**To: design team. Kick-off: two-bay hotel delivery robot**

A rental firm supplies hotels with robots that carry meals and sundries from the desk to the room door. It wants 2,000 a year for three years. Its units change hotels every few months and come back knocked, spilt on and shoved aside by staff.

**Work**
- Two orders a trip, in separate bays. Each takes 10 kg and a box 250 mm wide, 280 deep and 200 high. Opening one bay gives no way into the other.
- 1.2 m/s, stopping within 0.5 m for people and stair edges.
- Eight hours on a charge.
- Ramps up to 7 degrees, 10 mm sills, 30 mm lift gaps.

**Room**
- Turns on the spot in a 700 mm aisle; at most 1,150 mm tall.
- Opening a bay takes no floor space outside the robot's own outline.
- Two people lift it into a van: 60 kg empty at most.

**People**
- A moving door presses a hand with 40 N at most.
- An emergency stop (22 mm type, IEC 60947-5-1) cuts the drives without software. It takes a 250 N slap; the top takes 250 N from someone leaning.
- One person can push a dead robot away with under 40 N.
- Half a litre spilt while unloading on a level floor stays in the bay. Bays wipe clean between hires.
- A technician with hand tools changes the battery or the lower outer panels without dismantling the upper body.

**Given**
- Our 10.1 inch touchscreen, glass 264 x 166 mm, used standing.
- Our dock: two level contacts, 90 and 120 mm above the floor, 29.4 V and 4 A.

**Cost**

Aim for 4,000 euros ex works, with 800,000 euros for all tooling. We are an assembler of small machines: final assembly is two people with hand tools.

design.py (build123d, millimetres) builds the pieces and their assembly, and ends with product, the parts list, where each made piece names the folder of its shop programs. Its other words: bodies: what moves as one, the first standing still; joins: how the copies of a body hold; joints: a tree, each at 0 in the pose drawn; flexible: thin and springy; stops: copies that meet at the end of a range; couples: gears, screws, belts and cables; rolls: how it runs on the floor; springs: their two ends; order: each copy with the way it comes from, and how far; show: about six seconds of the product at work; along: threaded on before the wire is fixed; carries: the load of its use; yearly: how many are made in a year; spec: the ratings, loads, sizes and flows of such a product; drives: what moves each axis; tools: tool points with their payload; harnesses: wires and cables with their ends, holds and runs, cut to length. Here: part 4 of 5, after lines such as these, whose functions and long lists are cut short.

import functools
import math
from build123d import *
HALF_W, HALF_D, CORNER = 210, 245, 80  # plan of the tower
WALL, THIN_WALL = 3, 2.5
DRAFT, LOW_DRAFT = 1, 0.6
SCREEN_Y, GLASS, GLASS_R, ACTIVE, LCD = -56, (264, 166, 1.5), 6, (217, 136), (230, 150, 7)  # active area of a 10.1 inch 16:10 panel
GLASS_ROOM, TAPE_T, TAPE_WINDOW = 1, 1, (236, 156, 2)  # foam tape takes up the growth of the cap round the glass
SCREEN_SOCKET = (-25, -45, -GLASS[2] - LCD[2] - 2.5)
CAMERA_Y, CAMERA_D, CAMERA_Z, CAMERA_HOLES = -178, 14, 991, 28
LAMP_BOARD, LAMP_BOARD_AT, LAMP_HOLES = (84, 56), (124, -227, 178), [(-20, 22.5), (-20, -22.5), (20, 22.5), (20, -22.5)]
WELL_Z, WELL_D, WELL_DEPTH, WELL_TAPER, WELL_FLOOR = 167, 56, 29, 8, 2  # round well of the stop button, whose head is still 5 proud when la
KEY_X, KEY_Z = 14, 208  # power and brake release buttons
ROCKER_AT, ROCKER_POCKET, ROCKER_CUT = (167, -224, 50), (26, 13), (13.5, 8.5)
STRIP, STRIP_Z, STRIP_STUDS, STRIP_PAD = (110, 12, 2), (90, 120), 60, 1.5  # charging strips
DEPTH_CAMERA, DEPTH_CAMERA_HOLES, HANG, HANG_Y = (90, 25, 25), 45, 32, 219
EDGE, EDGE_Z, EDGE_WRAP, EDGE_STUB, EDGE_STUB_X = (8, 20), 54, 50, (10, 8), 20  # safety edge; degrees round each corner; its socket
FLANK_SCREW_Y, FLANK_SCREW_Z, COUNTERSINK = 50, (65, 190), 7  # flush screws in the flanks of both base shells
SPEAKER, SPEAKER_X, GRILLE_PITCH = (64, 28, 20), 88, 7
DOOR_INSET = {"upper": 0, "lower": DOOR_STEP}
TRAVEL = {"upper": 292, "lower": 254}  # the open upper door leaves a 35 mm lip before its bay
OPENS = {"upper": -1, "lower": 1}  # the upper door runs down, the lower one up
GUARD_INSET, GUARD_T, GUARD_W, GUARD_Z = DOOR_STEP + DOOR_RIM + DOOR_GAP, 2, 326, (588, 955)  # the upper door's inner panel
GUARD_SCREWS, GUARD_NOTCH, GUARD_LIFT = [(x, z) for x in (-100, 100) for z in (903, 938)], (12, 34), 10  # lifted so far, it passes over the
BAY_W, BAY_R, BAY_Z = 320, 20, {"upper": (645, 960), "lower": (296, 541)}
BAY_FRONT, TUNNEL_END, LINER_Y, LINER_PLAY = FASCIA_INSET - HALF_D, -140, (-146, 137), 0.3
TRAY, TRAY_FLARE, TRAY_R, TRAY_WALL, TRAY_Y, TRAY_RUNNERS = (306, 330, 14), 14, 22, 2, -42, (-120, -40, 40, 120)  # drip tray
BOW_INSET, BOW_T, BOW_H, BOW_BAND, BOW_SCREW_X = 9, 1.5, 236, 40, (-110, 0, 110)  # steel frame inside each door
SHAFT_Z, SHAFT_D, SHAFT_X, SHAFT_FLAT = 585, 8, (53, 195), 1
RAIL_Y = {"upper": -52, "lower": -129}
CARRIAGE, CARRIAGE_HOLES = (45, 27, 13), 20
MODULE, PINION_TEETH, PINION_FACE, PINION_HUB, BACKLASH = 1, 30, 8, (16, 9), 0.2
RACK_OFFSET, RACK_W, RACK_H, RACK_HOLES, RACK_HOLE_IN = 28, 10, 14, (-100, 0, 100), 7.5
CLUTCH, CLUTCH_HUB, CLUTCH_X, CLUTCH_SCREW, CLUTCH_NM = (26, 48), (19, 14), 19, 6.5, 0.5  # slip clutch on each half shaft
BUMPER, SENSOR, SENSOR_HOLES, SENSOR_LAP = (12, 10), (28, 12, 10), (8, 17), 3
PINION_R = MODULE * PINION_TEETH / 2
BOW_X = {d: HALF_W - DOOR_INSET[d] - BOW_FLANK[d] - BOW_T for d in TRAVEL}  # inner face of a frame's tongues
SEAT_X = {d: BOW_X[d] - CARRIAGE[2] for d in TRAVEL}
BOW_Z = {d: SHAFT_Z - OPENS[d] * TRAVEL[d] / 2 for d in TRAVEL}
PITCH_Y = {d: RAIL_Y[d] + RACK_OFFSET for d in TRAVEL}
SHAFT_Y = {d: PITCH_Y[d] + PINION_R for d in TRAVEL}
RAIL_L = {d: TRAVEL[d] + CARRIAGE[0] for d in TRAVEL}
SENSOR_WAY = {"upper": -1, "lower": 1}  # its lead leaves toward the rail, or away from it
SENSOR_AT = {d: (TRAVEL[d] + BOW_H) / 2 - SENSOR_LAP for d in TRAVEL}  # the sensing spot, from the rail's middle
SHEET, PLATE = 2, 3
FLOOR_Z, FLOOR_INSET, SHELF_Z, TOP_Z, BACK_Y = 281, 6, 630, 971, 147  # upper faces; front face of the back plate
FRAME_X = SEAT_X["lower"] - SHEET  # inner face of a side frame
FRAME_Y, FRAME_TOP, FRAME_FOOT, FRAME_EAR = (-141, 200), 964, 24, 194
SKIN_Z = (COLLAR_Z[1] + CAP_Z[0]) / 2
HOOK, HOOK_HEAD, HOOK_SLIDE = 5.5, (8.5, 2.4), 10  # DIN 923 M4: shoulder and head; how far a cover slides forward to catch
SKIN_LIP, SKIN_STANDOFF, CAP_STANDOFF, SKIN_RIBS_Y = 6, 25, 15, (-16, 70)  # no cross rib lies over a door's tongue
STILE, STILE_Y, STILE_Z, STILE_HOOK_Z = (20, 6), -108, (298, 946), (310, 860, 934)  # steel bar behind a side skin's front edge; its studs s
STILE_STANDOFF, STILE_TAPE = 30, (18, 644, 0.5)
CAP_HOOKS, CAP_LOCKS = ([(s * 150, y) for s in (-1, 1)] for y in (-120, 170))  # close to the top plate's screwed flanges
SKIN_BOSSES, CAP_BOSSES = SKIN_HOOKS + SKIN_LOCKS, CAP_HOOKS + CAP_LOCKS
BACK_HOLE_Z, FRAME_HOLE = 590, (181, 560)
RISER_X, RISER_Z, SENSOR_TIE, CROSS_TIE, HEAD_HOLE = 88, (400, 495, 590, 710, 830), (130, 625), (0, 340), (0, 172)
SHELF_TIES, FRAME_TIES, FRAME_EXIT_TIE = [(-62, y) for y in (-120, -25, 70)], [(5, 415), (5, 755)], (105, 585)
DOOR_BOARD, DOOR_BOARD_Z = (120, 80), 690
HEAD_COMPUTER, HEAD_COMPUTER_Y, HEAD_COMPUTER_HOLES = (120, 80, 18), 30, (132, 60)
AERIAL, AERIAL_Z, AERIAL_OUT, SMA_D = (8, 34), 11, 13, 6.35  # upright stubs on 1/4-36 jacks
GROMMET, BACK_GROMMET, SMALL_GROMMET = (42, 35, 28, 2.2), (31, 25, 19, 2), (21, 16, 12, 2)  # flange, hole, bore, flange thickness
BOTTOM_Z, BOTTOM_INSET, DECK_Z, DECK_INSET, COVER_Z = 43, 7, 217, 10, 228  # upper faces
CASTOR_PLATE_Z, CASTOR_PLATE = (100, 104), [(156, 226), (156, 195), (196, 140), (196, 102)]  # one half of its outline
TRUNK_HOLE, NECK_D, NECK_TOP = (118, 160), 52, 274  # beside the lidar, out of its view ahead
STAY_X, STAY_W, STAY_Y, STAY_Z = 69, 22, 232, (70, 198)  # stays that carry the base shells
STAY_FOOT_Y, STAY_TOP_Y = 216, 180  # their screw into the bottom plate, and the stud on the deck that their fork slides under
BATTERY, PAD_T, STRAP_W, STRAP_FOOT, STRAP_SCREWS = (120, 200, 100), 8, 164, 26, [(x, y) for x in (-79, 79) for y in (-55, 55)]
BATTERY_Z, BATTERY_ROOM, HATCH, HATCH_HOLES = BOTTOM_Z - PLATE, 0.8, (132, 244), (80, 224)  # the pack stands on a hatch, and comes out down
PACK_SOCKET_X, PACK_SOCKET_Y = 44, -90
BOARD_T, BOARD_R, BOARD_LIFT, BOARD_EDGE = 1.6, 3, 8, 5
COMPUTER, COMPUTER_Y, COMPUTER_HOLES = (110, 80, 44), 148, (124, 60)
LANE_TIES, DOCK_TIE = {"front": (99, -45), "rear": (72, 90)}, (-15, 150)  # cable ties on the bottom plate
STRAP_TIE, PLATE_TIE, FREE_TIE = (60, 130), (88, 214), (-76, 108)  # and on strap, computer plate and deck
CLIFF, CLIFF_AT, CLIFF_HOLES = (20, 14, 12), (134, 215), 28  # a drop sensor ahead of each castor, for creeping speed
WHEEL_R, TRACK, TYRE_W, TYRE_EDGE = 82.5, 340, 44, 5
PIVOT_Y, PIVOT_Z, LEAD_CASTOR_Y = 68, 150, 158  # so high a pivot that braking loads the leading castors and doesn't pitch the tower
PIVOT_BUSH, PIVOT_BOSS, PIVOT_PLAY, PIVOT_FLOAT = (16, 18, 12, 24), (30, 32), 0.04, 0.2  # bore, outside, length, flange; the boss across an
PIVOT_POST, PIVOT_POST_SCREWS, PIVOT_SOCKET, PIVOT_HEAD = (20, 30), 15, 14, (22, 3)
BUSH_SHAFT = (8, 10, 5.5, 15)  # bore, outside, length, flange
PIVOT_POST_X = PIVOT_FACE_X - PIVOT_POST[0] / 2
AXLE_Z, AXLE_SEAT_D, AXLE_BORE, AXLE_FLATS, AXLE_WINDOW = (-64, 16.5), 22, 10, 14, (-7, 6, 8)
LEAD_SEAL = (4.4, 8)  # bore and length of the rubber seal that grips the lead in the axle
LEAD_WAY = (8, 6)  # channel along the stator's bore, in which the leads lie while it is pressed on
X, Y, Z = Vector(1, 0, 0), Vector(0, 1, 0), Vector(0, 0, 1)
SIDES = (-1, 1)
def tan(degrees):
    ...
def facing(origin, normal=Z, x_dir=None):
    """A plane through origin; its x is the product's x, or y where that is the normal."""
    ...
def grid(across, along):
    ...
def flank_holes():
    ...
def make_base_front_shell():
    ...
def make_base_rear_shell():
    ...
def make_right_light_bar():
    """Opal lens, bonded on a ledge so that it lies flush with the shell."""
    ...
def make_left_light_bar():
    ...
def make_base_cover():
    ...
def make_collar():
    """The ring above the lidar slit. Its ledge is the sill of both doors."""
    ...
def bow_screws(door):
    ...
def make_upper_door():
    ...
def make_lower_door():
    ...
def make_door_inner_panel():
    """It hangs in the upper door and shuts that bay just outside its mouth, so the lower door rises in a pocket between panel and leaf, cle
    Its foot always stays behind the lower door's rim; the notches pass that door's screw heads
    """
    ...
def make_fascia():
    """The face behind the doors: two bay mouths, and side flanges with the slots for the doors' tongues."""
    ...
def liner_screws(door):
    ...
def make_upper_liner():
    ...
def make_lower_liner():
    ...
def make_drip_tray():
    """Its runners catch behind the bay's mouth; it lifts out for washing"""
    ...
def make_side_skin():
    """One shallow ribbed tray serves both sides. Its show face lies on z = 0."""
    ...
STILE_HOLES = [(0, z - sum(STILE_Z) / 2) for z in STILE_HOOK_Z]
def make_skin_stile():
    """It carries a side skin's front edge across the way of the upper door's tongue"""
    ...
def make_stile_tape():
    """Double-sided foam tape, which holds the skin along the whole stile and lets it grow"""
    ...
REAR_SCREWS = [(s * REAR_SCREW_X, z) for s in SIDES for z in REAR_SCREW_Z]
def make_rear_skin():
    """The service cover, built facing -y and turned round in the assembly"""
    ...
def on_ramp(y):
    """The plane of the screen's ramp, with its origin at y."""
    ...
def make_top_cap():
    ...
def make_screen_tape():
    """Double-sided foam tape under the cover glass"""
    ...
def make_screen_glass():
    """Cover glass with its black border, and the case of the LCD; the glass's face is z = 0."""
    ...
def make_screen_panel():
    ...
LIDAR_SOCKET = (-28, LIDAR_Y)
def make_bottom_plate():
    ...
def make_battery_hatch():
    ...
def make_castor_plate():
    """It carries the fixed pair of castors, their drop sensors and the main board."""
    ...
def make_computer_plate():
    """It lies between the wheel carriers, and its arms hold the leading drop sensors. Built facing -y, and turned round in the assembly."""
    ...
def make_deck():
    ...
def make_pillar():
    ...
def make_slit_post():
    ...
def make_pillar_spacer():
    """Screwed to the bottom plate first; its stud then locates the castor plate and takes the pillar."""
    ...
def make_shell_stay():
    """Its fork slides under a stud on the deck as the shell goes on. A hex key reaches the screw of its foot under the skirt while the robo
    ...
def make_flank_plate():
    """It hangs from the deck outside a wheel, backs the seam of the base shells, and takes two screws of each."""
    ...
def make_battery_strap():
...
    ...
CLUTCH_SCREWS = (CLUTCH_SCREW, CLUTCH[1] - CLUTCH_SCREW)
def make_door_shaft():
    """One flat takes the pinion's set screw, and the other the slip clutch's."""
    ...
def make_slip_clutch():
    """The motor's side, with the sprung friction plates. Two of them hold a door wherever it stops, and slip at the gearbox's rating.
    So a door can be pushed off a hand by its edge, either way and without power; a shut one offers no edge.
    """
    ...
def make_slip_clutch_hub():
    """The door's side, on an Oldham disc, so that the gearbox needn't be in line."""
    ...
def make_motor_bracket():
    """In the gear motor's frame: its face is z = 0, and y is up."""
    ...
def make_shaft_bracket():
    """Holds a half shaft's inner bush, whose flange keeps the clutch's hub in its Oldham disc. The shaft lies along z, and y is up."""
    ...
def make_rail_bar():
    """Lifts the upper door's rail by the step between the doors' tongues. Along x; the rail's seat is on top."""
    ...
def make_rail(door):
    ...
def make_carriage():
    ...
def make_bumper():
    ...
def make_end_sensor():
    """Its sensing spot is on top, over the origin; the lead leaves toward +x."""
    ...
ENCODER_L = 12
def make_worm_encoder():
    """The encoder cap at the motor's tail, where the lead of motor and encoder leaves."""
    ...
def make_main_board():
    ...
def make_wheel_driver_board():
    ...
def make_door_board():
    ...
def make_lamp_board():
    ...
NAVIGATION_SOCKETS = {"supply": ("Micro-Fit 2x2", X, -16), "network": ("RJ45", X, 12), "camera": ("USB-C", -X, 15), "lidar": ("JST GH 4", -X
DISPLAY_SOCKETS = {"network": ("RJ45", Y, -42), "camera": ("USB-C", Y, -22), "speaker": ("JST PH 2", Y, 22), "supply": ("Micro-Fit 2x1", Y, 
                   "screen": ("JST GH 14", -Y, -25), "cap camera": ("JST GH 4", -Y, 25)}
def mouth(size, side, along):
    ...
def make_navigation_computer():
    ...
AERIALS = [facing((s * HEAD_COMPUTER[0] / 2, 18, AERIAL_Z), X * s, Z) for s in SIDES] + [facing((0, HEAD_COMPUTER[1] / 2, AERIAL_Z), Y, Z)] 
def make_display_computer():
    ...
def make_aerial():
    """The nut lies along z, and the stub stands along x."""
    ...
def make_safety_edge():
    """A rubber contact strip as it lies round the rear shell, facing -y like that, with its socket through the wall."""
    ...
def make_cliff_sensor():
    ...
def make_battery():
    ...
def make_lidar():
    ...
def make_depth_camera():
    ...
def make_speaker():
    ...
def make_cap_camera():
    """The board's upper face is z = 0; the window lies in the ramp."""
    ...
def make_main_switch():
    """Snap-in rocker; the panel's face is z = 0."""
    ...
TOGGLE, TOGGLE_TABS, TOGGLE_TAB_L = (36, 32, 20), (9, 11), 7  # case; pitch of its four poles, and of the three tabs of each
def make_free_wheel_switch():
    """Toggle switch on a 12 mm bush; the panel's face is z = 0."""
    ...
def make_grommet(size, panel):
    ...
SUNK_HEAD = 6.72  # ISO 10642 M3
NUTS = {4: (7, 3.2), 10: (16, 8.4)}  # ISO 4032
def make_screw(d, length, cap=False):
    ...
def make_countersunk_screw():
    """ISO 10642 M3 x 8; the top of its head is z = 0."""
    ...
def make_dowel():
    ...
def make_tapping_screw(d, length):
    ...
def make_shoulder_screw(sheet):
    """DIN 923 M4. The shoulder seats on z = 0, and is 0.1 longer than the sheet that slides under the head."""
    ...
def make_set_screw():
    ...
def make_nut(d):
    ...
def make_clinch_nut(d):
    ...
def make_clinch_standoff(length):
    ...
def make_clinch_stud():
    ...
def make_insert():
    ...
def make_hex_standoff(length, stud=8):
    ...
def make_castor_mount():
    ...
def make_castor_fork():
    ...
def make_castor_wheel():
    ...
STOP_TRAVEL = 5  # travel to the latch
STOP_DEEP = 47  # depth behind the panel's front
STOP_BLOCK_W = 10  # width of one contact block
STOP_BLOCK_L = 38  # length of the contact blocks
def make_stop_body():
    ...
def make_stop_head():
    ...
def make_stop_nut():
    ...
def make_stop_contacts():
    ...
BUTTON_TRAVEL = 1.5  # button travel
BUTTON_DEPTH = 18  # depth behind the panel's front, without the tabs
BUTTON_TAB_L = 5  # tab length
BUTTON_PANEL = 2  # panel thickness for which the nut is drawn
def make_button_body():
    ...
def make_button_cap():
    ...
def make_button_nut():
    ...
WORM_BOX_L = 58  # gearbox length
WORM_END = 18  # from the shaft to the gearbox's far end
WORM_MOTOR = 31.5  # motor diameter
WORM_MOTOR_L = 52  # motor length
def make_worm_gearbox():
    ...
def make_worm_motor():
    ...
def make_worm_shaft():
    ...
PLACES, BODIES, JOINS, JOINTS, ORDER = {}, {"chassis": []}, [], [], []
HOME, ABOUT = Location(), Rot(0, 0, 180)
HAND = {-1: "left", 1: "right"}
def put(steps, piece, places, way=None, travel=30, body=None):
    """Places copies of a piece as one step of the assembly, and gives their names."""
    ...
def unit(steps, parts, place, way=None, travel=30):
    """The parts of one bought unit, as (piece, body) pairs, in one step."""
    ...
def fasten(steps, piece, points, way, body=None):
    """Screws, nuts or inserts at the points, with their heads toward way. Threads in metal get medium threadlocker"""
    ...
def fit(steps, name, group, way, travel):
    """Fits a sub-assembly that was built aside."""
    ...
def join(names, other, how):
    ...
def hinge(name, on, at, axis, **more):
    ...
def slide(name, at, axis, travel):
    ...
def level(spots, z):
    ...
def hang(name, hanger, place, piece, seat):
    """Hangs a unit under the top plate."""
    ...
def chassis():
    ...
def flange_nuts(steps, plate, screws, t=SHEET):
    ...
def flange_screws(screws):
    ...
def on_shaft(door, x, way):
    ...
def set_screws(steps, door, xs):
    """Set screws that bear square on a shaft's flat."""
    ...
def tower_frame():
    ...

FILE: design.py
def hang_door(door):
    leaf, body, shaft = [], door + " door", door + " pinions"
    put(leaf, door.capitalize() + " door", HOME, body=body)
    put(leaf, door.capitalize() + " door frame", HOME, Y, 100, body)
    fasten(leaf, "Tapping screw 2.9x8", [(x, DOOR_INSET[door] + BOW_INSET + BOW_T - HALF_D, z) for x, z in bow_screws(door)], Y, body)
    if door == "upper":
        put(leaf, "Door inner panel", HOME, Y, 220, body)
        fasten(leaf, "Tapping screw 2.9x8", [(x, BOW_INSET + GUARD_T - HALF_D, z) for x, z in GUARD_SCREWS], Y, body)
    ORDER.extend([{"group": door + " leaf", "steps": leaf}, {"put": [f"@{door} leaf"], "path": [[0, 0, GUARD_LIFT]] * (door == "upper") + [[0, -230, 0]]}])
    for side in SIDES:
        out, face = X * side, side * (BOW_X[door] + BOW_T)
        fasten(ORDER, "Screw M3x5", [(face, y, z) for y, z in carriage_screws(door)], out, body)
        put(ORDER, RACKS[door], Pos(side * (BOW_X[door] - RACK_W / 2), PITCH_Y[door], BOW_Z[door]), body=body)
        ORDER[-1]["path"] = [[0, 20, 0], [side * 45, 0, 0]]
        fasten(ORDER, "Screw M3x10", [(face, y, z) for y, z in rack_screws(door)], out, body)
        half, hub_way = [], OPENS[door]  # the lower pinion's hub points outward, the upper's inward
        teeth = min(BOW_X[door] - RACK_W / 2 - hub_way * PINION_FACE / 2, SHAFT_X[1])
        put(half, "Door shaft", on_shaft(door, side * SHAFT_X[0], side), body=shaft)
        put(half, "Pinion", on_shaft(door, side * teeth, side * hub_way), out, 30, shaft)
        set_screws(half, door, [side * (teeth + hub_way * PINION_SCREW_Z)])
        fit(ORDER, f"{door} {HAND[side]} shaft", half, out, 175)
    set_screws(ORDER, door, [s * (CLUTCH_X + CLUTCH_SCREWS[1]) for s in SIDES])
    slide(body, (BOW_X[door], RAIL_Y[door], BOW_Z[door]), Z * OPENS[door], TRAVEL[door])
    hinge(shaft, "chassis", (0, SHAFT_Y[door], SHAFT_Z), X)


def hook_on(name, group, way):
    """A cover goes into its keyholes and slides forward. Two screws, reached behind the rear skin, keep it there."""
    ORDER.extend([{"group": name, "steps": group}, {"put": ["@" + name], "path": [[0, HOOK_SLIDE, 0], list(way * 60)]}])


def top_cap():
    cap, tips = [], level(CAP_BOSSES, TOP_Z + CAP_STANDOFF)
    put(cap, "Top cap", HOME)
    join(fasten(cap, "Insert M4", tips, -Z), "Top cap-1", "press")  # knurled and melted in
    fasten(cap, "Hex standoff M4x15", tips, -Z)
    fasten(cap, "Shoulder screw M4x3", level(CAP_HOOKS, TOP_Z), -Z)
    put(cap, "Cap camera", Pos(0, CAMERA_Y, CAMERA_Z), -Z)
    fasten(cap, "Tapping screw 2.9x8", [(s * CAMERA_HOLES / 2, CAMERA_Y, CAMERA_Z - BOARD_T) for s in SIDES], -Z)
    join(put(cap, "Screen tape", on_ramp(SCREEN_Y).offset(-GLASS[2] - TAPE_T), Z), "Top cap-1", "glue")
    join(unit(cap, [("Screen glass", None), ("Screen panel", None)], on_ramp(SCREEN_Y), Z)[:1], "Screen tape-1", "glue")
    hook_on("cap", cap, Z)
    fasten(ORDER, "Screw M4x10", level(CAP_LOCKS, TOP_Z - PLATE), -Z)


def line_bay(door, path):
    """A liner goes in from behind with its tray. For washing, the tray lifts 50 mm and comes out through the open door."""
    steps, floor = [], facing((0, TRAY_Y, BAY_Z[door][0] + (TRAY_Y - BAY_FRONT) * tan(DRAFT)), Z.rotate(Axis.X, DRAFT))
    tub, = put(steps, door.capitalize() + " liner", HOME)
    join(put(steps, "Drip tray", floor), tub, "rests")
    steps[-1]["path"] = [[0, 0, 50], [0, -300, 0]]
    ORDER.extend([{"group": door + " bay", "steps": steps}, {"put": [f"@{door} bay"], "path": path}])


def tower_skin():
    for side in SIDES:
        panel, out = [], X * side
        tips = [(side * (SEAT_X["lower"] + SKIN_STANDOFF), y, z) for y, z in SKIN_STUDS + SKIN_SCREWS]
        skin, = put(panel, "Side skin", facing((side * HALF_W, 0, SKIN_Z), out))
        join(fasten(panel, "Insert M4", tips, -out), skin, "press")  # knurled and melted in
        fasten(panel, "Hex standoff M4x25", tips, -out)
        seat = facing((side * (SEAT_X["lower"] + STILE_STANDOFF), STILE_Y, sum(STILE_Z) / 2), out, Y * side)
        tape, = put(panel, "Stile tape", seat.offset(STILE[1]), -out)
        join([skin] + put(panel, "Skin stile", seat, -out), tape, "glue")
        fasten(panel, "Hex standoff M4x30", [seat.from_local_coords(spot) for spot in STILE_HOLES], -out)
        fasten(panel, "Shoulder screw M4x2", [(side * SEAT_X["lower"], y, z) for y, z in SKIN_STUDS + STILE_STUDS], -out)
        hook_on(HAND[side] + " skin", panel, out)
        fasten(ORDER, "Screw M4x8", [(side * FRAME_X, y, z) for y, z in SKIN_SCREWS], -out)
    line_bay("lower", [[0, 10, 0.2], [0, 0, 11], [0, 500, 0]])  # the tray rides on the sloping floor of the bay's mouth
    line_bay("upper", [[0, 75, 1.5], [0, 0, -1.5], [0, 500, 0]])
    back = []
    put(back, "Back plate", HOME)
    flange_nuts(back, "Back plate-1", BACK_SCREWS)
    join(put(back, "Clinch standoff M3x10", [facing((x, BACK_Y, z), Y) for x, z in DOOR_BOARD_SPOTS], -Y), "Back plate-1", "press")
    join(put(back, "Back grommet", facing((0, BACK_Y, BACK_HOLE_Z), Y), Y), "Back plate-1", "snap")
    put(back, "Door board", facing((0, BACK_Y + SHEET + BOARD_LIFT, DOOR_BOARD_Z), Y, -X), Y)
    fasten(back, "Screw M3x6", [(x, BACK_Y + SHEET + BOARD_LIFT + BOARD_T, z) for x, z in DOOR_BOARD_SPOTS], Y)
    fit(ORDER, "back", back, Y, 110)
    flange_screws(BACK_SCREWS)
    fasten(ORDER, "Tapping screw 3.5x9.5", [(x, BACK_Y + SHEET, z) for door in TRAVEL for x, z in liner_screws(door)], Y)
    hang("high camera", "Camera hanger", HOME, "Depth camera", HIGH_SEAT)
    hang("speaker", "Hanger", Pos(SPEAKER_X, 0, TOP_Z - PLATE), "Speaker", SPEAKER_SEAT)
    top_cap()
    put(ORDER, "Rear skin", ABOUT, Y, 110)
    put(ORDER, "Screw M4x8", [facing((x, FRAME_Y[1] + THIN_WALL, z), Y) for x, z in REAR_SCREWS], Y, 45)


STOP_SEAT = facing((0, WELL_DEPTH - HALF_D, WELL_Z), -Y, Z)
KEY_Y = WALL - BUTTON_PANEL - HALF_D
LUGS, LUG_Y = [(s * STRIP_STUDS / 2, z) for s, z in zip(SIDES, STRIP_Z)], HALF_D - WALL - NUTS[4][1]
KEYS = {-1: "power button", 1: "release button"}


def base_shell(end):
    steps, inward, turn = [], -Y * end, HOME if end < 0 else ABOUT
    shell, = put(steps, "Base front shell" if end < 0 else "Base rear shell", turn)
    if end < 0:
        for side in SIDES:
            join(put(steps, HAND[side].capitalize() + " light bar", HOME, -Y, 90), shell, "glue")
            put(steps, "Lamp board", facing((side * LAMP_BOARD_AT[0], *LAMP_BOARD_AT[1:]), -Y, X * side).offset(-BOARD_T), inward)
            fasten(steps, "Tapping screw 2.9x8", [(side * LAMP_BOARD_AT[0] + u, LAMP_BOARD_AT[1] + BOARD_T, LAMP_BOARD_AT[2] + v) for u, v in LAMP_HOLES], inward)
            seat = facing((side * KEY_X, KEY_Y, KEY_Z), -Y)
            unit(steps, [("Push button body", None), ("Push button", KEYS[side])], seat, -Y)
            put(steps, "Push button nut", seat, inward)
            slide(KEYS[side], seat.origin, inward, BUTTON_TRAVEL)
        unit(steps, [("Stop button body", None), ("Stop button head", "stop button")], STOP_SEAT, -Y, 70)
        put(steps, "Stop button nut", STOP_SEAT, inward)
        put(steps, "Stop button contacts", STOP_SEAT, inward)
        slide("stop button", STOP_SEAT.origin, inward, STOP_TRAVEL)  # it latches, and a twist frees it
        join(put(steps, "Main switch", facing(ROCKER_AT, -Y), -Y, 40), shell, "snap")  # its rocker tilts
    else:
        for z in STRIP_Z:
            contact, xs = [], [s * STRIP_STUDS / 2 for s in SIDES]
            strip, = put(contact, "Charging strip", facing((0, HALF_D, z), Y))
            join(put(contact, "Clinch stud M4x16", [facing((x, HALF_D + STRIP[2], z), -Y) for x in xs], Y), strip, "press")
            fit(steps, f"contact at {z}", contact, Y, 30)
            fasten(steps, "Nut M4", [(x, HALF_D - WALL, z) for x in xs], inward)
        fasten(steps, "Nut M4", [(x, LUG_Y - 0.8, z) for x, z in LUGS], inward)  # over the ring terminals
        join(put(steps, "Safety edge", ABOUT, Y, 50), shell, "glue")
    put(steps, "Shell stay", [turn * Pos(s * STAY_X, 0, 0) for s in SIDES], inward)
    fasten(steps, "Tapping screw 3.5x13", [(s * STAY_X, end * (STAY_Y - PLATE), z) for s in SIDES for z in STAY_Z], inward)
    fit(ORDER, "front shell" if end < 0 else "rear shell", steps, -inward, 260)
    fasten(ORDER, "Screw M4x10", [(s * STAY_X, end * STAY_FOOT_Y, BOTTOM_Z - 2 * PLATE) for s in SIDES], -Z)
    heads = [(turn * hole.offset((SUNK_HEAD - COUNTERSINK) / 2).location).position for hole in flank_holes()]
    for side in SIDES:
        fasten(ORDER, "Countersunk screw M3x8", [head for head in heads if head.X * side > 0], X * side)


chassis()
base_shell(1)
base_shell(-1)
tower_frame()
hang_door("lower")
hang_door("upper")
tower_skin()


# ================================================================ wiring
VOLTS = 25.4
# The nets on each kind of plug, from pin 1 on.
DRIVE_PINS, CHARGE_PINS, SWITCH_PINS = "CANH CANL LOGIC DRIVE GND ARMED", "CHARGE GND", "SWITCH1 SWITCH2"
COMPUTER_PINS, TRUNK_PINS, HEAD_PINS = "+12V CANH GND CANL", "DOOR GND LOGIC GND CANH CANL", "HEAD GND"
PANEL_PINS = "+12VF STOP1 +12VF STOP2 POWER_KEY GND FREE_KEY GND +12VF LAMP +12VF LAMP " + SWITCH_PINS
LAMP_PINS, CLIFF_PINS, EDGE_PINS = "+12VF LAMP", "+5VF GND CLIFF", "EDGE GND"
REAR_PINS = f"{CLIFF_PINS}3 {CLIFF_PINS}4 {EDGE_PINS}"
PHASE_PINS, BRAKE_PINS, HALL_PINS = "U V W", "U U SHORT_V SHORT_W FREED", "+5V GND HALL_U HALL_V HALL_W ENC_A ENC_B"
DOOR_MOTOR_PINS = "#_M1 #_M2 +5V GND #_A #_B"
# With plus on M1 a gear motor turns clockwise, seen on its mounting face. The two lie back to back, so plus on M1 lifts the lower door, and on M2 the upper.
LIFTING_LEAD = {"LOW": 1, "UP": 2}
SENSOR_PINS = " ".join("+12VF GND " + net for net in ("LOW_SHUT", "LOW_OPEN", "UP_OPEN", "UP_SHUT"))
COLOURS = {"GND": "black", "CANH": "yellow", "CANL": "green", "LOGIC": "orange", "LAMP": "grey", "SHORT_V": "green", "SHORT_W": "blue", "U": "yellow", "V": "green", "W": "blue",
           **dict.fromkeys(("BAT", "CHARGE", "DRIVE", "DOOR", "HEAD", "+12V", "+12VF", "+5V", "+5VF"), "red")}
SIGNAL, FINE = ("AWG26", 0.1), ("AWG28 PTFE", 0.05)

# Rails
#   BAT     pack, 25.4 V (21 to 29.4), 20 A protection and a 15 A fuse; the rocker switches the pack
#   CHARGE  dock, 29.4 V and 4 A, through a 7.5 A fuse, a shunt and diodes; the controller reads its volts and amps
#   DRIVE   BAT through both 30 A stop relays, a 10 A fuse for each wheel driver (4 A, 8 A peak); precharged through 100 ohm
#   DOOR    BAT through both stop relays, 4 A fuse, to both door bridges (each limited to 0.53 A up and 0.16 A down)
#   ARMED   12 V, 0.1 A, only while both contacts of the stop button are closed: the gate drivers and the brake relay of each wheel driver
#   LOGIC   BAT, 3 A fuse, to the converters on main board, wheel drivers and door board; it stays on after a stop
#   12 V    main board, 3 A: navigation computer 1.2 A, lamps 0.2 A, relay coils; door board: display computer 1.2 A (2 A fuse), end sensors (0.5 A fuse)
#   5 V     main board, 1 A: drop sensors; the other boards make their own for Hall sensors and encoders
# Loads and sensors
#   hub motors      bridge of each wheel driver, 5 A and 12 A peak, with Halls and encoder in the hub lead; after a stop, a reset or a loss of power
#                   a relay on the driver falls back and shorts the phases; the release button lifts it for pushing while the robot is on
#   free-wheel      switch in the rear shell, in series with that short, so a dead robot can be pushed; each driver senses it on J4, and won't run
#   door motors     a DRV8871 and a shunt each on the door board, with the encoder in the motor's lead; the worm holds the door, through slip clutches
#   end sensors     door board J5, sensor harness
#   stop button     panel harness: each contact carries the coil of one stop relay, and either cuts DRIVE, DOOR and ARMED
#   drop sensors    main board J10 and J11 in front; J9 and the rear harness behind
#   safety edge     main board J9, rear harness; a touch or a broken lead stops the wheels
#   lidar, cameras, screen and speaker hang on their computer; there is no fan
HARNESSES, LABEL = [], "a label that names its socket"


def socket(board, ref, **more):
    return {"board": board + "-1" * (not board[-1].isdigit()), "ref": ref, **more}


def end(on, by, at, out, row=None, **more):
    return {"on": on, "by": by, "at": list(at), "out": list(out), **({"row": list(row)} if row else {}), **more}


def navigation(name):
    kind, side, along = NAVIGATION_SOCKETS[name]
    plane = mouth(COMPUTER, side, along)
    return end("Navigation computer-1", kind, plane.origin + (0, COMPUTER_Y, CASTOR_PLATE_Z[1]), side, plane.x_dir)


def display(name):
    kind, side, along = DISPLAY_SOCKETS[name]
    return end("Display computer-1", kind, mouth(HEAD_COMPUTER, side, along).origin + (0, HEAD_COMPUTER_Y, TOP_Z), side, X)


def tie(on, at, along, **more):
    return {"tie": on, "at": list(at), "along": list(along), **more}


def stuck(on, by, at, along):
    return {"by": by, "on": on, "at": list(at), "along": list(along)}


def riser(side, k, d):
    return tie("Back plate-1", (side * RISER_X, BACK_Y + SHEET + d / 2, RISER_Z[k]), Z, after="@back")


def lane(side, d):
    return {name: tie("Bottom plate-1", (side * x, y, BOTTOM_Z + d / 2 + 1), Y) for name, (x, y) in LANE_TIES.items()}


def wires(nets, a, b, sizes, first=1):
    """One wire for each net, from pin first on at a to pin 1 on at b; the last size holds for the rest."""
    return [[net, f"{a}.{first + k}", f"{b}.{k + 1}", size + " " + COLOURS.get(net.split(">")[-1], ("white", "blue", "violet", "brown", "pink")[(first + k) % 5]), amps]
            for k, (net, (size, amps)) in enumerate(zip(nets.split(), sizes + sizes[-1:] * 14)) if net != "-"]


def harness(name, after, ends, holds, runs, rows=(), cable=None):
    HARNESSES.append({"name": name, "after": after, "ends": ends, "holds": holds, "runs": runs,
                      **({"cables": [{"kind": cable[0], "d": cable[1], "from": "a", "to": "b", "amps": cable[2]}]} if cable else {"wires": rows})})


def covered(cover, *via):
    return {"via": list(via), "cover": cover}


def neck(off):
    return [[TRUNK_HOLE[0] + off, TRUNK_HOLE[1], z] for z in (DECK_Z, FLOOR_Z)]


def drop_sensor(n):
    return end(f"Cliff sensor-{n}", "lead", PLACES["Cliff sensor"][n - 1].position + Z * CLIFF[2], Z, Y)


def hung_socket(copy, kind, seat, size):
    return end(copy, kind, seat.from_local_coords((0, size[1] / 2, size[2] / 2)), seat.y_dir, X)


def base_wiring():
    front, top, last = PACK_SOCKET_Y, BATTERY_Z + BATTERY[2], "Navigation computer-1"
    # Both leads plug into the pack, and are long enough for it to stand clear under the hatch while they are pulled.
    harness("Battery lead", last, {"a": end("Battery-1", "XT60", (-PACK_SOCKET_X, front, top), Z, X), "b": socket("Main board", "J1")}, {},
            [covered("braid", "a", 240, [-62, -84, 198], [-112, -78, 196], [-112, -112, 192], "b")], wires("GND BAT", "a", "b", [("AWG12 silicone", 12)]))
    harness("Battery switch lead", last, {"a": end("Battery-1", "JST PH 2", (PACK_SOCKET_X, front, top), Z, X), "b": socket("Main board", "J8")}, {},
            [["a", 210, [62, -92, 190], [84, -122, 192], [48, -132, 176], "b"]], wires(SWITCH_PINS, "a", "b", [SIGNAL]))
    for n, s in enumerate(SIDES, 1):
        side, driver = HAND[s].capitalize(), f"Wheel driver board-{n}"
        harness(side + " driver feed", last, {"a": socket("Main board", f"J{2 + n}", keyed=LABEL), "b": socket(driver, "J1", keyed=LABEL)}, {},
                [covered("twisted", "a", 125, [s * 18, -92, 204], "b")],
                wires(DRIVE_PINS.replace("DRIVE", f"DRIVE_{side[0]}>DRIVE"), "a", "b", [SIGNAL, SIGNAL, ("AWG24", 0.1), ("AWG16 silicone", 4), ("AWG16 silicone", 4), ("AWG24", 0.1)]))
        harness(side + " hub lead", f"Stator-{n}",
                {"a": end(f"Stator-{n}", "lead", (s * (TRACK / 2 + 2), 0, WHEEL_R + AXLE_SEAT_D / 2 + LEAD_WAY[1]), -Z),
                 "b": socket(driver, "J2", after=last, fitted_in_place=True), "c": socket(driver, "J3", after=last, fitted_in_place=True)},
                {"axle": {"by": f"Lead seal-{n}", "at": [s * (TRACK / 2 + AXLE_Z[0] + LEAD_SEAL[1] / 2), 0, WHEEL_R], "along": [-s, 0, 0]},
                 "strap": tie("Battery strap-1", (s * (BATTERY[0] / 2 + 5.6), *STRAP_TIE), Z, after=last)},
                [covered("sleeve", "a", 75, [s * 150, 0, WHEEL_R], "axle"), covered("braid", "axle", 120, [s * 83, 18, 82], [s * 72, 52, 98], "strap"),
                 ["strap", 148, [s * 52, 30, 200], "b"], ["strap", 108, [s * 46, 46, 185], "c"]],
                wires(PHASE_PINS, "a", "b", [("AWG18 PTFE", 5)]) + wires(HALL_PINS, "a", "c", [FINE], 4))
        harness(side + " drop sensor lead", last, {"a": drop_sensor(n), "b": socket("Main board", f"J{9 + n}", keyed=LABEL)}, {},
                [["a", 75, [s * 114, -200, 140], "b"]], wires(f"{CLIFF_PINS}{n}", "a", "b", [SIGNAL]))
    harness("Lidar lead", "@deck", {"a": end("Lidar-1", "JST GH 4", (*LIDAR_SOCKET, DECK_Z - PLATE), -Z, Y), "b": navigation("lidar")}, {},
            [["a", 150, [-70, 145, 165], "b"]], cable=("screened serial cable", 2.6, 0.4))
    harness("Low camera cable", "@deck", {"a": navigation("camera"), "b": hung_socket("Depth camera-1", "USB-C", LOW_SEAT, DEPTH_CAMERA)}, {},
            [["a", 160, [-92, 195, 126], [-50, 218, 122], "b"]], cable=("USB cable", 3.5, 0.4))
    # Trunk and network cable are plugged in the base. They hang out to the rear, over the collar, until liners and back plate are in.
    harness("Trunk", "Base cover-1", {"a": socket("Main board", "J6"), "b": socket("Door board", "J1", after="@back"), "c": socket("Main board", "J5"), "d": navigation("supply")},
            {**lane(1, 6.4), "post": tie("Pivot post-2", (PIVOT_POST_X, PIVOT_Y + PIVOT_POST[1] / 2 + 2.6, 128), Z),
             **{name: riser(1, k, 5.2) for k, name in enumerate(("low", "mid", "high"))}},
            [covered("twisted", "a", 175, [102, -108, 150], "front"), covered("twisted", "c", 165, [84, -100, 148], "front"), covered("braid", "front", 141, [74, 45, 52], "rear"),
             covered("twisted", "rear", 120, [70, 106, 68], [84, 104, 104], "d"), covered("twisted", "rear", 104, [74, 103, 66], "post"),
             covered("braid", "post", 325, [104, 124, 178], *neck(6), "low", 96, "mid", 96, "high"), covered("twisted", "high", 115, [58, 190, 640], "b")],
            wires(TRUNK_PINS, "a", "b", [("AWG22", 1.5)] * 4 + [("AWG22", 0.1)]) + wires(COMPUTER_PINS, "c", "d", [("AWG22", 1.2), SIGNAL] * 2))
    lugs = {name: end(f"Clinch stud M4x16-{n}", "ring M4", (x, LUG_Y, z), out, -Y) for name, n, (x, z), out in zip(("minus", "plus"), (1, 4), LUGS, (X, (0.6, 0, -0.8)))}
    edge = end("Safety edge-1", "JST PH 2", (EDGE_STUB_X, HALF_D - EDGE_STUB[1], EDGE_Z), -Y, X)
    plate = {HAND[s]: tie("Computer plate-1", (s * PLATE_TIE[0], PLATE_TIE[1], CASTOR_PLATE_Z[1] + 1.6), X) for s in SIDES}
    pair, nets = (DOCK_TIE[0], DOCK_TIE[1] + 60, BOTTOM_Z + 6), [("CHARGE", "AWG18", 4), ("GND", "AWG18", 4), ("EDGE", *SIGNAL), ("GND", *SIGNAL)]
    through = lambda *pins: [[net, pin, f"pair.{k}", f"{size} {COLOURS.get(net, 'white')}", amps] for k, (pin, (net, size, amps)) in enumerate(zip(pins, nets), 1)]
    harness("Rear harness", last, {"a": socket("Main board", "J2"), "b": socket("Main board", "J9"), "left drop": drop_sensor(3), "right drop": drop_sensor(4),
                                   "pair": end("Bottom plate-1", "Micro-Fit 2x2", pair, -Y, X, mates="Rear shell lead.pair")},
            {**lane(-1, 6), **plate, "dock": tie("Bottom plate-1", (*DOCK_TIE, BOTTOM_Z + 3), Y)},
            [covered("twisted", "a", 180, [-104, -112, 150], "front"), covered("twisted", "b", 175, [-92, -108, 146], "front"), covered("braid", "front", 141, [-74, 45, 52], "rear", 92, [-60, 114, 48], "dock"),
             ["dock", 52, "pair"], ["dock", 190, [-30, 205, 70], [-40, 231, 100], "left", 60, "left drop"],
             covered("braid", "dock", 215, [-24, 205, 74], [5, 231, 100], "right"), ["right", 60, "right drop"]],
            through("a.1", "a.2", "b.7", "b.8") + wires(CLIFF_PINS + "3", "b", "left drop", [SIGNAL]) + wires(CLIFF_PINS + "4", "b", "right drop", [SIGNAL], 4))
    # The lugs are tightened on the bench. The loop lets the shell stand 180 mm off for plugging, and lies between the rear pillars, under the computer.
    harness("Rear shell lead", "Shell stay-1", {**lugs, "edge": edge, "pair": end("Bottom plate-1", "Micro-Fit 2x2", pair, Y, X, mates="Rear harness.pair", after="@rear shell")},
            {"stay": tie("Shell stay-1", (STAY_X - STAY_W / 2 - 2.4, STAY_Y - PLATE / 2, 82), -Z)},
            [["minus", 92, "stay"], ["plus", 40, "stay"], ["edge", 88, [30, 222, 80], [46, 232, 98], "stay"], covered("braid", "stay", 260, [44, 224, 58], [30, 200, 66], [14, 140, 72], [2, 190, 64], [4, 232, 56], "pair")],
            through("plus.1", "minus.1", "edge.1", "edge.2"))
    # Two poles serve each motor. In the other throw, the first of them tells the driver that its brake is off.
    tab = lambda pole, throw: list(FREE_SEAT.from_local_coords(((pole - 1.5) * TOGGLE_TABS[0], throw * TOGGLE_TABS[1], -SHEET - TOGGLE[2] - TOGGLE_TAB_L)))
    tabs = [tab(first + pole, throw) for first in (0, 2) for pole, throw in ((0, 0), (1, 0), (0, 1), (1, 1), (0, -1))]
    switch = end("Free-wheel switch-1", "solder", tab(1.5, 0), -Y, X, pins={str(k): at for k, at in enumerate(tabs, 1)})
    harness("Free-wheel harness", "@deck", {"a": switch, **{HAND[s]: socket(f"Wheel driver board-{n}", "J4", keyed=LABEL) for n, s in enumerate(SIDES, 1)}},
            {"deck": tie("Deck-1", (*FREE_TIE, DECK_Z - PLATE - 3.5), Y)},
            [covered("braid", "a", 102, "deck"), covered("braid", "deck", 135, [-68, 82, 202], [-30, 32, 202], "left"), covered("braid", "deck", 178, [-64, 84, 200], [-20, 56, 198], [30, 24, 203], "right")],
            [row for k, s in enumerate(SIDES) for row in wires(" ".join(f"{net}_{HAND[s][0].upper()}>{net}" for net in BRAKE_PINS.split()), "a", HAND[s], [("AWG20", 4)] * 4 + [("AWG22", 0.01)], 1 + 5 * k)])


def panel_wiring():
    ends = {"a": socket("Main board", "J7", after="@front shell"), "rocker": end("Main switch-1", "solder", Vector(ROCKER_AT) + (0, 13, 1.85), Z, X, pitch=7)}
    holds, runs = {}, [covered("braid", "right", 220, [84, -222, 120], [100, -208, 160], [84, -190, 198], "a"), covered("braid", "left", 170, [0, -232, 112], "right"),
                       covered("twisted", "rocker", 180, [166, -215, 105], [125, -232, 112], "right")]
    for n, s in enumerate(SIDES, 1):
        side = HAND[s]
        holds[side] = tie(f"Shell stay-{n + 2}", (s * STAY_X, PLATE + 2.2 - STAY_Y, 135), Z * s)
        ends[side + " stop"] = end("Stop button contacts-1", "ferrule", STOP_SEAT.from_local_coords((0, -s * STOP_BLOCK_L / 2, 8 - STOP_DEEP)), X * s, Z, pitch=STOP_BLOCK_W)
        ends[side + " key"] = end(f"Push button body-{n}", "solder", (s * KEY_X, KEY_Y + BUTTON_DEPTH + BUTTON_TAB_L, KEY_Z), Y, X, pitch=5)
        ends[side + " lamp"] = socket(f"Lamp board-{n}", "J1")
        runs += [[side + " stop", 105, [s * 55, -182, 168], [s * 68, -215, 162], side],
                 [side + " key", 110, [s * 30, -210, 200], [s * 55, -220, 175], side], [side + " lamp", 68, side]]
    contacts = ("left stop.1", "right stop.1", "left stop.2", "right stop.2")
    rows = [[net, f"a.{k + 1}", pin, "AWG26 " + COLOURS.get(net, "white"), 0.1] for k, (net, pin) in enumerate(zip(PANEL_PINS.split(), contacts))]
    for k, name in enumerate(("left key", "right key", "left lamp", "right lamp", "rocker"), 2):
        rows += wires(" ".join(PANEL_PINS.split()[2 * k:2 * k + 2]), "a", name, [SIGNAL], 2 * k + 1)
    harness("Panel harness", "Shell stay-3", ends, holds, runs, rows)

def tower_wiring():
    for n, (door, s) in enumerate((("upper", 1), ("lower", -1)), 1):
        tail = lift_plane(door).from_local_coords((WORM_END - WORM_BOX_L - WORM_MOTOR_L - ENCODER_L / 2, 0, 0)).Y
        ties = {f"t{k}": tie("Shelf-1", (*spot, SHELF_Z - PLATE - 2), Y) for k, spot in enumerate(SHELF_TIES)} if s < 0 else {}
        way = ["a", 105, "t0", 100, "t1", 100, "t2", 220] if s < 0 else ["a", 190, [36, 112, 586]]
        harness(door.capitalize() + " door motor lead", f"@{door} door motor",
                {"a": end(f"Door encoder-{n}", "lead", (s * WORM_MOTOR / 2, tail, SHAFT_Z), X * s, Z), "b": socket("Door board", f"J{2 + n}", after="@back", keyed=LABEL)}, ties,
                [covered("twisted", *way, [s * 6, BACK_Y, BACK_HOLE_Z], [s * 12, 190, 630], "b")],
                wires(DOOR_MOTOR_PINS.replace("#", "UP" if s > 0 else "LOW"), "a", "b", [("AWG22", 0.7)] * 2 + [SIGNAL]))
    x, frame = SEAT_X["lower"], "Right frame-1"
    ends, rows = {"a": socket("Door board", "J5", after="@back", fitted_in_place=True)}, []
    holds = {"exit": tie(frame, (x + 2, *FRAME_EXIT_TIE), Y), "back": tie("Back plate-1", (SENSOR_TIE[0], BACK_Y + SHEET + 2, SENSOR_TIE[1]), Z, after="@back")}
    runs = [covered("braid", "exit", 190, [x + 16, 160, 568], [x, *FRAME_HOLE], [145, 178, 570], "back"), ["back", 130, [85, 185, 680], "a"]]
    for k, (net, (n, door, s)) in enumerate(zip(SENSOR_PINS.split()[2::3], ((3, "lower", -1), (4, "lower", 1), (1, "upper", -1), (2, "upper", 1)))):
        out = Z * s * SENSOR_WAY[door]
        ends[net] = end(f"End sensor-{n}", "lead", Vector(SEAT_X[door] + SENSOR[2] / 2, RAIL_Y[door], SHAFT_Z + s * SENSOR_AT[door]) + out * (SENSOR[0] - 5), out, Y)
        rows += wires("+12VF GND " + net, "a", net, [("AWG26", 0.01)], 3 * k + 1)
        far, near, mid, past = (f"{name}{s + 1}" for name in ("far", "near", "mid", "past"))
        if door == "lower":  # the leads go round the ends of the racks' ways, and past the pinions and the frame's window
            y, off, way, before, beyond = (42, 75, (0, 0.6, -0.8), 105, 105) if s > 0 else (46, 45, (0, 0.3, 1), 135, 80)
            holds.update({far: stuck(frame, "tape", (x + 1.3, -105, SHAFT_Z + s * 292), Y), near: stuck(frame, "tape", (x + 2, -45, SHAFT_Z + s * 288), Y),
                          mid: tie(frame, (x + 2.3, *FRAME_TIES[s > 0]), -Z * s), past: stuck(frame, "tape", (x + 2, y, SHAFT_Z + s * off), way)})
            runs += [covered("twisted", net, 45, far, 65, near), covered("braid", near, 145, mid, before, past, beyond, "exit")]
        else:
            runs.append(covered("twisted", net, 115, [x + 18, -68, SHAFT_Z + s * 226], [x + 6, -76, SHAFT_Z + s * 262], near))
    harness("Sensor harness", "@right wall", ends, holds, runs, rows)


def head_wiring():
    hole = lambda x, y: [HEAD_HOLE[0] + x, HEAD_HOLE[1] + y, TOP_Z]
    ties = {"cross": tie("Back plate-1", (CROSS_TIE[0], BACK_Y + SHEET + 2, CROSS_TIE[1]), -X, after="@back"), **{f"t{k}": riser(-1, k, 4) for k in range(len(RISER_Z))}}
    harness("Network cable", "Base cover-1", {"a": {**navigation("network"), "exit": list(Z)}, "b": {**display("network"), "after": "@back"}}, ties,
            [["a", 310, [90, 160, 178], *neck(-6), "cross", 125, "t0", 96, "t1", 96, "t2", 121, "t3", 121, "t4", 275, hole(-7, 0), [-26, 140, 988], "b"]], cable=("Cat6 cable", 3.8, 0.05))
    harness("Display supply", "@back", {"a": socket("Door board", "J2"), "b": display("supply")}, {"t": riser(1, -1, 3.2)},
            [covered("twisted", "a", 140, [58, 186, 750], "t", 285, hole(7, -4), [26, 140, 984], "b")], wires(HEAD_PINS, "a", "b", [("AWG22", 1.2)]))
    harness("High camera cable", "@speaker", {"a": hung_socket("Depth camera-2", "USB-C", HIGH_SEAT, DEPTH_CAMERA), "b": display("camera")}, {},
            [["a", 215, [0, 185, 895], hole(-1, 3), [-12, 140, 988], "b"]], cable=("USB cable", 3.5, 0.4))
    harness("Speaker lead", "@speaker", {"a": hung_socket("Speaker-1", "JST PH 2", SPEAKER_SEAT, SPEAKER), "b": display("speaker")}, {},
            [covered("twisted", "a", 265, [50, 205, 902], hole(6, 5), [14, 140, 984], "b")], wires("SPEAKER1 SPEAKER2", "a", "b", [("AWG26", 0.6)]))
    ramp = on_ramp(SCREEN_Y)
    harness("Screen cable", "@speaker", {"a": display("screen"), "b": end("Screen glass-1", "JST GH 14", ramp.from_local_coords(SCREEN_SOCKET), ramp.y_dir, X)}, {},
            [["a", 125, [-62, -58, 985], "b"]], cable=("screened display cable", 2.6, 0.6))
    harness("Cap camera cable", "@speaker", {"a": display("cap camera"), "b": end("Cap camera-1", "JST GH 4", (0, CAMERA_Y + 12, CAMERA_Z - BOARD_T - 2.2), Y, X)}, {},
            [["a", 185, [55, -90, 976], "b"]], cable=("USB cable", 2.6, 0.1))


base_wiring()
panel_wiring()
tower_wiring()
head_wiring()


def copies(piece, part):
    return [place * part for place in PLACES[piece]]


if __name__ == "__main__":
    assembly = Compound(children=[
        *copies("Base front shell", make_base_front_shell()),  # Base front shell
        *copies("Base rear shell", make_base_rear_shell()),  # Base rear shell
        *copies("Collar", make_collar()),  # Collar
        *copies("Upper door", make_upper_door()),  # Upper door
        *copies("Lower door", make_lower_door()),  # Lower door
        *copies("Side skin", make_side_skin()),  # Side skin
        *copies("Rear skin", make_rear_skin()),  # Rear skin
        *copies("Top cap", make_top_cap()),  # Top cap
        *copies("Fascia", make_fascia()),  # Fascia
        *copies("Upper liner", make_upper_liner()),  # Upper liner
        *copies("Lower liner", make_lower_liner()),  # Lower liner
        *copies("Drip tray", make_drip_tray()),  # Drip tray
        *copies("Base cover", make_base_cover()),  # Base cover
        *copies("Left light bar", make_left_light_bar()),  # Left light bar
        *copies("Right light bar", make_right_light_bar()),  # Right light bar
        *copies("Bottom plate", make_bottom_plate()),  # Bottom plate
        *copies("Castor plate", make_castor_plate()),  # Castor plate
        *copies("Deck", make_deck()),  # Deck
        *copies("Tower floor", make_tower_floor()),  # Tower floor
        *copies("Battery hatch", make_battery_hatch()),  # Battery hatch
        *copies("Left frame", make_left_frame()),  # Left frame
        *copies("Right frame", make_right_frame()),  # Right frame
        *copies("Upper door frame", make_upper_door_frame()),  # Upper door frame
        *copies("Lower door frame", make_lower_door_frame()),  # Lower door frame
        *copies("Shell stay", make_shell_stay()),  # Shell stay
        *copies("Hanger", make_hanger()),  # Hanger
        *copies("Camera hanger", make_camera_hanger()),  # Camera hanger
        *copies("Lidar bracket", make_lidar_bracket()),  # Lidar bracket
        *copies("Motor bracket", make_motor_bracket()),  # Motor bracket
        *copies("Shaft bracket", make_shaft_bracket()),  # Shaft bracket
        *copies("Axle clamp", make_axle_clamp()),  # Axle clamp
        *copies("Battery strap", make_battery_strap()),  # Battery strap
        *copies("Shelf", make_shelf()),  # Shelf
        *copies("Top plate", make_top_plate()),  # Top plate
        *copies("Back plate", make_back_plate()),  # Back plate
        *copies("Charging strip", make_charging_strip()),  # Charging strip
        *copies("Battery pad", make_battery_pad()),  # Battery pad
        *copies("Screen tape", make_screen_tape()),  # Screen tape
        *copies("Pillar", make_pillar()),  # Pillar
        *copies("Pillar spacer", make_pillar_spacer()),  # Pillar spacer
        *copies("Slit post", make_slit_post()),  # Slit post
        *copies("Wheel carrier", make_wheel_carrier()),  # Wheel carrier
        *copies("Rail bar", make_rail_bar()),  # Rail bar
        *copies("Pivot post", make_pivot_post()),  # Pivot post
        *copies("Pivot pin", make_pivot_pin()),  # Pivot pin
        *copies("Computer plate", make_computer_plate()),  # Computer plate
        *copies("Flank plate", make_flank_plate()),  # Flank plate
        *copies("Skin stile", make_skin_stile()),  # Skin stile
        *copies("Stile tape", make_stile_tape()),  # Stile tape
        *copies("Door inner panel", make_door_inner_panel()),  # Door inner panel
        *copies("Spring spigot", make_spring_spigot()),  # Spring spigot
        *copies("Door shaft", make_door_shaft()),  # Door shaft
        *copies("Pinion", make_pinion()),  # Pinion
        *copies("Hub axle", make_hub_axle()),  # Hub axle
        *copies("Hub drum", make_hub_drum()),  # Hub drum
        *copies("Hub cover", make_hub_cover()),  # Hub cover
        *copies("Tyre", make_tyre()),  # Tyre
        *copies("Bump stop", make_bump_stop()),  # Bump stop
        *copies("Suspension spring", make_suspension_spring()),  # Suspension spring
        *copies("Rack", make_rack()),  # Rack
        *copies("Short rack", make_short_rack()),  # Short rack
        *copies("Main board", make_main_board()),  # Main board
        *copies("Wheel driver board", make_wheel_driver_board()),  # Wheel driver board
        *copies("Door board", make_door_board()),  # Door board
        *copies("Lamp board", make_lamp_board()),  # Lamp board
        *copies("Stator", make_stator()),  # Stator
        *copies("Winding", make_winding()),  # Winding
        *copies("Hall board", make_hall_board()),  # Hall board
        *copies("Magnet rotor", make_magnet_ring()),  # Magnet rotor
        *copies("Encoder ring", make_encoder_ring()),  # Encoder ring
        *copies("Bearing inner ring", make_bearing_inner()),  # Bearing inner ring
        *copies("Bearing outer ring", make_bearing_outer()),  # Bearing outer ring
        *copies("Lip seal", make_lip_seal()),  # Lip seal
        *copies("Lead seal", make_lead_seal()),  # Lead seal
        *copies("Slip clutch", make_slip_clutch()),  # Slip clutch
        *copies("Slip clutch hub", make_slip_clutch_hub()),  # Slip clutch hub
        *copies("Pivot bush", make_flanged_bush(*PIVOT_BUSH)),  # Pivot bush
        *copies("Shaft bush", make_flanged_bush(*BUSH_SHAFT)),  # Shaft bush
        *copies("Wave washer", make_wave_washer()),  # Wave washer
        *copies("Castor stem", make_castor_mount()),  # Castor stem
        *copies("Castor fork", make_castor_fork()),  # Castor fork
        *copies("Castor wheel", make_castor_wheel()),  # Castor wheel
        *copies("Door gearbox", make_worm_gearbox()),  # Door gearbox
        *copies("Door motor", make_worm_motor()),  # Door motor
        *copies("Door encoder", make_worm_encoder()),  # Door encoder
        *copies("Door motor shaft", make_worm_shaft()),  # Door motor shaft
        *copies("Upper rail", make_rail("upper")),  # Upper rail
        *copies("Upper carriage", make_carriage()),  # Upper carriage
        *copies("Lower rail", make_rail("lower")),  # Lower rail
        *copies("Lower carriage", make_carriage()),  # Lower carriage
        *copies("Door bumper", make_bumper()),  # Door bumper
        *copies("End sensor", make_end_sensor()),  # End sensor
        *copies("Battery", make_battery()),  # Battery
        *copies("Navigation computer", make_navigation_computer()),  # Navigation computer
        *copies("Display computer", make_display_computer()),  # Display computer
        *copies("Aerial", make_aerial()),  # Aerial
        *copies("Screen glass", make_screen_glass()),  # Screen glass
        *copies("Screen panel", make_screen_panel()),  # Screen panel
        *copies("Lidar", make_lidar()),  # Lidar
        *copies("Depth camera", make_depth_camera()),  # Depth camera
        *copies("Cap camera", make_cap_camera()),  # Cap camera
        *copies("Cliff sensor", make_cliff_sensor()),  # Cliff sensor
        *copies("Safety edge", make_safety_edge()),  # Safety edge
        *copies("Speaker", make_speaker()),  # Speaker
        *copies("Stop button body", make_stop_body()),  # Stop button body
        *copies("Stop button head", make_stop_head()),  # Stop button head
        *copies("Stop button nut", make_stop_nut()),  # Stop button nut
        *copies("Stop button contacts", make_stop_contacts()),  # Stop button contacts
        *copies("Push button body", make_button_body()),  # Push button body
        *copies("Push button", make_button_cap()),  # Push button
        *copies("Push button nut", make_button_nut()),  # Push button nut
        *copies("Main switch", make_main_switch()),  # Main switch
        *copies("Free-wheel switch", make_free_wheel_switch()),  # Free-wheel switch
        *copies("Free-wheel switch nut", make_button_nut()),  # Free-wheel switch nut
        *copies("Plate grommet", make_grommet(GROMMET, PLATE)),  # Plate grommet
        *copies("Back grommet", make_grommet(BACK_GROMMET, SHEET)),  # Back grommet
        *copies("Frame grommet", make_grommet(SMALL_GROMMET, SHEET)),  # Frame grommet
        *copies("Hex standoff M4x15", make_hex_standoff(CAP_STANDOFF)),  # Hex standoff M4x15
        *copies("Hex standoff M4x25", make_hex_standoff(SKIN_STANDOFF)),  # Hex standoff M4x25
        *copies("Hex standoff M4x30", make_hex_standoff(STILE_STANDOFF, STILE[1])),  # Hex standoff M4x30
        *copies("Shoulder screw M4x2", make_shoulder_screw(SHEET)),  # Shoulder screw M4x2
        *copies("Shoulder screw M4x3", make_shoulder_screw(PLATE)),  # Shoulder screw M4x3
        *copies("Screw M3x5", make_screw(3, 5)),  # Screw M3x5
        *copies("Screw M3x6", make_screw(3, 6)),  # Screw M3x6
        *copies("Screw M3x10", make_screw(3, 10)),  # Screw M3x10
        *copies("Screw M4x6", make_screw(4, 6)),  # Screw M4x6
        *copies("Screw M4x8", make_screw(4, 8)),  # Screw M4x8
        *copies("Screw M4x10", make_screw(4, 10)),  # Screw M4x10
        *copies("Screw M4x12", make_screw(4, 12)),  # Screw M4x12
        *copies("Screw M5x12", make_screw(5, 12)),  # Screw M5x12
        *copies("Screw M6x12", make_screw(6, 12)),  # Screw M6x12
        *copies("Screw M6x16", make_screw(6, 16)),  # Screw M6x16
        *copies("Screw M6x20", make_screw(6, 20)),  # Screw M6x20
        *copies("Screw M8x16", make_screw(8, 16)),  # Screw M8x16
        *copies("Countersunk screw M3x8", make_countersunk_screw()),  # Countersunk screw M3x8
        *copies("Dowel 12x45", make_dowel()),  # Dowel 12x45
        *copies("Cap screw M3x8", make_screw(3, 8, cap=True)),  # Cap screw M3x8
        *copies("Cap screw M3x10", make_screw(3, 10, cap=True)),  # Cap screw M3x10
        *copies("Tapping screw 2.9x8", make_tapping_screw(2.9, 8)),  # Tapping screw 2.9x8
        *copies("Tapping screw 2.9x9.5", make_tapping_screw(2.9, 9.5)),  # Tapping screw 2.9x9.5
        *copies("Tapping screw 3.5x9.5", make_tapping_screw(3.5, 9.5)),  # Tapping screw 3.5x9.5
        *copies("Tapping screw 3.5x13", make_tapping_screw(3.5, 13)),  # Tapping screw 3.5x13
        *copies("Set screw M4x5", make_set_screw()),  # Set screw M4x5
        *copies("Nut M4", make_nut(4)),  # Nut M4
        *copies("Nut M10", make_nut(10)),  # Nut M10
        *copies("Clinch nut M3", make_clinch_nut(3)),  # Clinch nut M3
        *copies("Clinch nut M4", make_clinch_nut(4)),  # Clinch nut M4
        *copies("Clinch nut M6", make_clinch_nut(6)),  # Clinch nut M6
        *copies("Clinch standoff M3x10", make_clinch_standoff(10)),  # Clinch standoff M3x10
        *copies("Clinch standoff M3x12", make_clinch_standoff(12)),  # Clinch standoff M3x12
        *copies("Clinch stud M4x16", make_clinch_stud()),  # Clinch stud M4x16
        *copies("Insert M4", make_insert()),  # Insert M4
    ])


def made(name, material, finish):
    return {"folder": name.lower().replace(" ", "_"), "material": material, "finish": finish}


def bought(name, material, finish, grams, threads=None):
    return {"bought": name, "material": material, "finish": finish, "grams": grams, **({"threads": threads} if threads else {})}


def thread(male, d, pitch, spots, z0, z1):
    return [{"male": male, "d": d, "pitch": pitch, "from": [x, y, z0], "to": [x, y, z1]} for x, y in spots]


def clutch_thread(z):
    return [{"male": False, "d": 4, "pitch": 0.7, "from": [0, -CLUTCH_HUB[0] / 2, z], "to": [0, SHAFT_FLAT - SHAFT_D / 2, z]}]


def hex_standoff(length, stud=8):
    threads = thread(True, 4, 0.7, [(0, 0)], -1.05, -stud) + thread(False, 4, 0.7, [(0, 0)], length, length - 8)
    return bought(f"male-female hexagon standoff M4 x {length} + {stud}, 7 across flats, brass", "brass", "brass", round(0.36 * length, 1), threads)


def shoulder_screw(length):
    return bought(f"slotted pan head shoulder screw DIN 923 M4 x {length}", "zinc steel", "zinc steel", round(1.5 + 0.2 * length, 1), thread(True, 4, 0.7, [(0, 0)], 0, -6))


def grommet(size, panel, grams):
    return {**bought(f"rubber grommet for a {size[1]} mm hole, {size[1]} x {size[2]}, {panel} mm panel", "rubber", "black rubber", grams), "flexible": True}


WHITE = "#eeece6 plastic"
STATOR = "wound stator of frameless brushless hub motor 24 V 150 W, 5 N m, 27 slots, with Hall sensors and encoder reader"
CASTOR = "swivel castor 75 x 25, 20 offset, ball-race head, PU tread on ball bearings, M10 x 15, 60 kg"
WORM = "self-locking worm gear motor 24 V 60 rpm, 1 N m, 58 x 40, two 8 mm shafts, with encoder"
RAIL = {door: f"profile rail and carriage miniature 12, long, {RAIL_L[door]} long, 3.72 kN" for door in TRAVEL}
SCREEN = "10.1 inch touchscreen with cover glass, 1280 x 800, 5 V 3 W"  # one laminated unit, whose lit area is drawn as a piece
STOP = "emergency stop button 22 mm, 30 mm head, twist release, 2 NC"
TOGGLE_SWITCH = "toggle switch, 4-pole changeover, 15 A 28 V, 12 mm bush, solder tabs"
SLIP_CLUTCH = f"miniature friction slip clutch with Oldham coupling, 26 x 48, 8 mm bores, set to {CLUTCH_NM} N m"
BUTTON = "panel push button 12 mm, momentary, flush, 2 A"
CARRIAGE_THREADS = thread(False, 3, 0.5, grid(CARRIAGE_HOLES, CARRIAGE_HOLES), CARRIAGE[2], CARRIAGE[2] - 4.2)
HUNG_THREADS = thread(False, 3, 0.5, HUNG_HOLES, 0, 5)
SMA_THREADS = [{"male": True, "d": SMA_D, "pitch": 0.706, "from": list(jack.origin), "to": list(jack.offset(6).origin)} for jack in AERIALS]
BAY_KG, DOOR_NM, DOOR_RPM, TOP_SPEED = 10, 1, 60, 1200
DOOR_IDLE_A, DOOR_RATED_A, DOOR_LIMIT_A, DOOR_DOWN_A = 0.1, 0.7, 0.53, 0.16  # resistors at each bridge set the limits, up and down: with its weight, a door presses with under 30 N either way
DOOR_FORCE = round(0.9 * 1000 * DOOR_NM / PINION_R * (DOOR_LIMIT_A - DOOR_IDLE_A) / (DOOR_RATED_A - DOOR_IDLE_A))  # racks and bushes lose a tenth
PAIRS = list(enumerate(SIDES, 1))

product = {
    "name": "Hotel delivery robot",
    "yearly": 2000,
    "pieces": {
        "Base front shell": made("Base front shell", "ABS", WHITE),
        "Base rear shell": made("Base rear shell", "ABS", WHITE),
        "Collar": made("Collar", "ABS", WHITE),
        "Upper door": made("Upper door", "ABS", WHITE),
        "Lower door": made("Lower door", "ABS", WHITE),
        "Side skin": made("Side skin", "ABS", WHITE),
        "Rear skin": made("Rear skin", "ABS", WHITE),
        "Top cap": made("Top cap", "ABS", WHITE),
        "Fascia": made("Fascia", "ABS", WHITE),
        "Upper liner": made("Upper liner", "ABS", "light grey plastic"),
        "Lower liner": made("Lower liner", "ABS", "light grey plastic"),
        "Drip tray": made("Drip tray", "PP", "light grey plastic"),
        "Base cover": made("Base cover", "ABS", "light grey plastic"),
        "Left light bar": made("Left light bar", "PC", "#dcecff plastic"),
        "Right light bar": made("Right light bar", "PC", "#dcecff plastic"),
        "Bottom plate": made("Bottom plate", "mild steel S235", "black paint"),
        "Castor plate": made("Castor plate", "mild steel S235", "black paint"),
        "Deck": made("Deck", "mild steel S235", "black paint"),
        "Tower floor": made("Tower floor", "mild steel S235", "black paint"),
        "Battery hatch": made("Battery hatch", "mild steel S235", "black paint"),
        "Left frame": made("Left frame", "aluminium 5052-H32", "aluminium"),
        "Right frame": made("Right frame", "aluminium 5052-H32", "aluminium"),
        "Upper door frame": made("Upper door frame", "steel DC01", "black paint"),
        "Lower door frame": made("Lower door frame", "steel DC01", "black paint"),
        "Shell stay": made("Shell stay", "steel DC01", "zinc steel"),
        "Hanger": made("Hanger", "steel DC01", "zinc steel"),
        "Camera hanger": made("Camera hanger", "steel DC01", "zinc steel"),
        "Lidar bracket": made("Lidar bracket", "steel DC01", "zinc steel"),
        "Motor bracket": made("Motor bracket", "steel DC01", "zinc steel"),
        "Axle clamp": made("Axle clamp", "mild steel S235", "zinc steel"),
        "Battery strap": made("Battery strap", "aluminium 5052-H32", "aluminium"),
        "Shelf": made("Shelf", "aluminium 5052-H32", "aluminium"),
        "Top plate": made("Top plate", "aluminium 5052-H32", "aluminium"),
        "Back plate": made("Back plate", "aluminium 5052-H32", "aluminium"),
        "Charging strip": made("Charging strip", "brass C260", "nickel"),
        "Battery pad": made("Battery pad", "foam", "black foam"),
        "Screen tape": made("Screen tape", "foam", "black foam"),
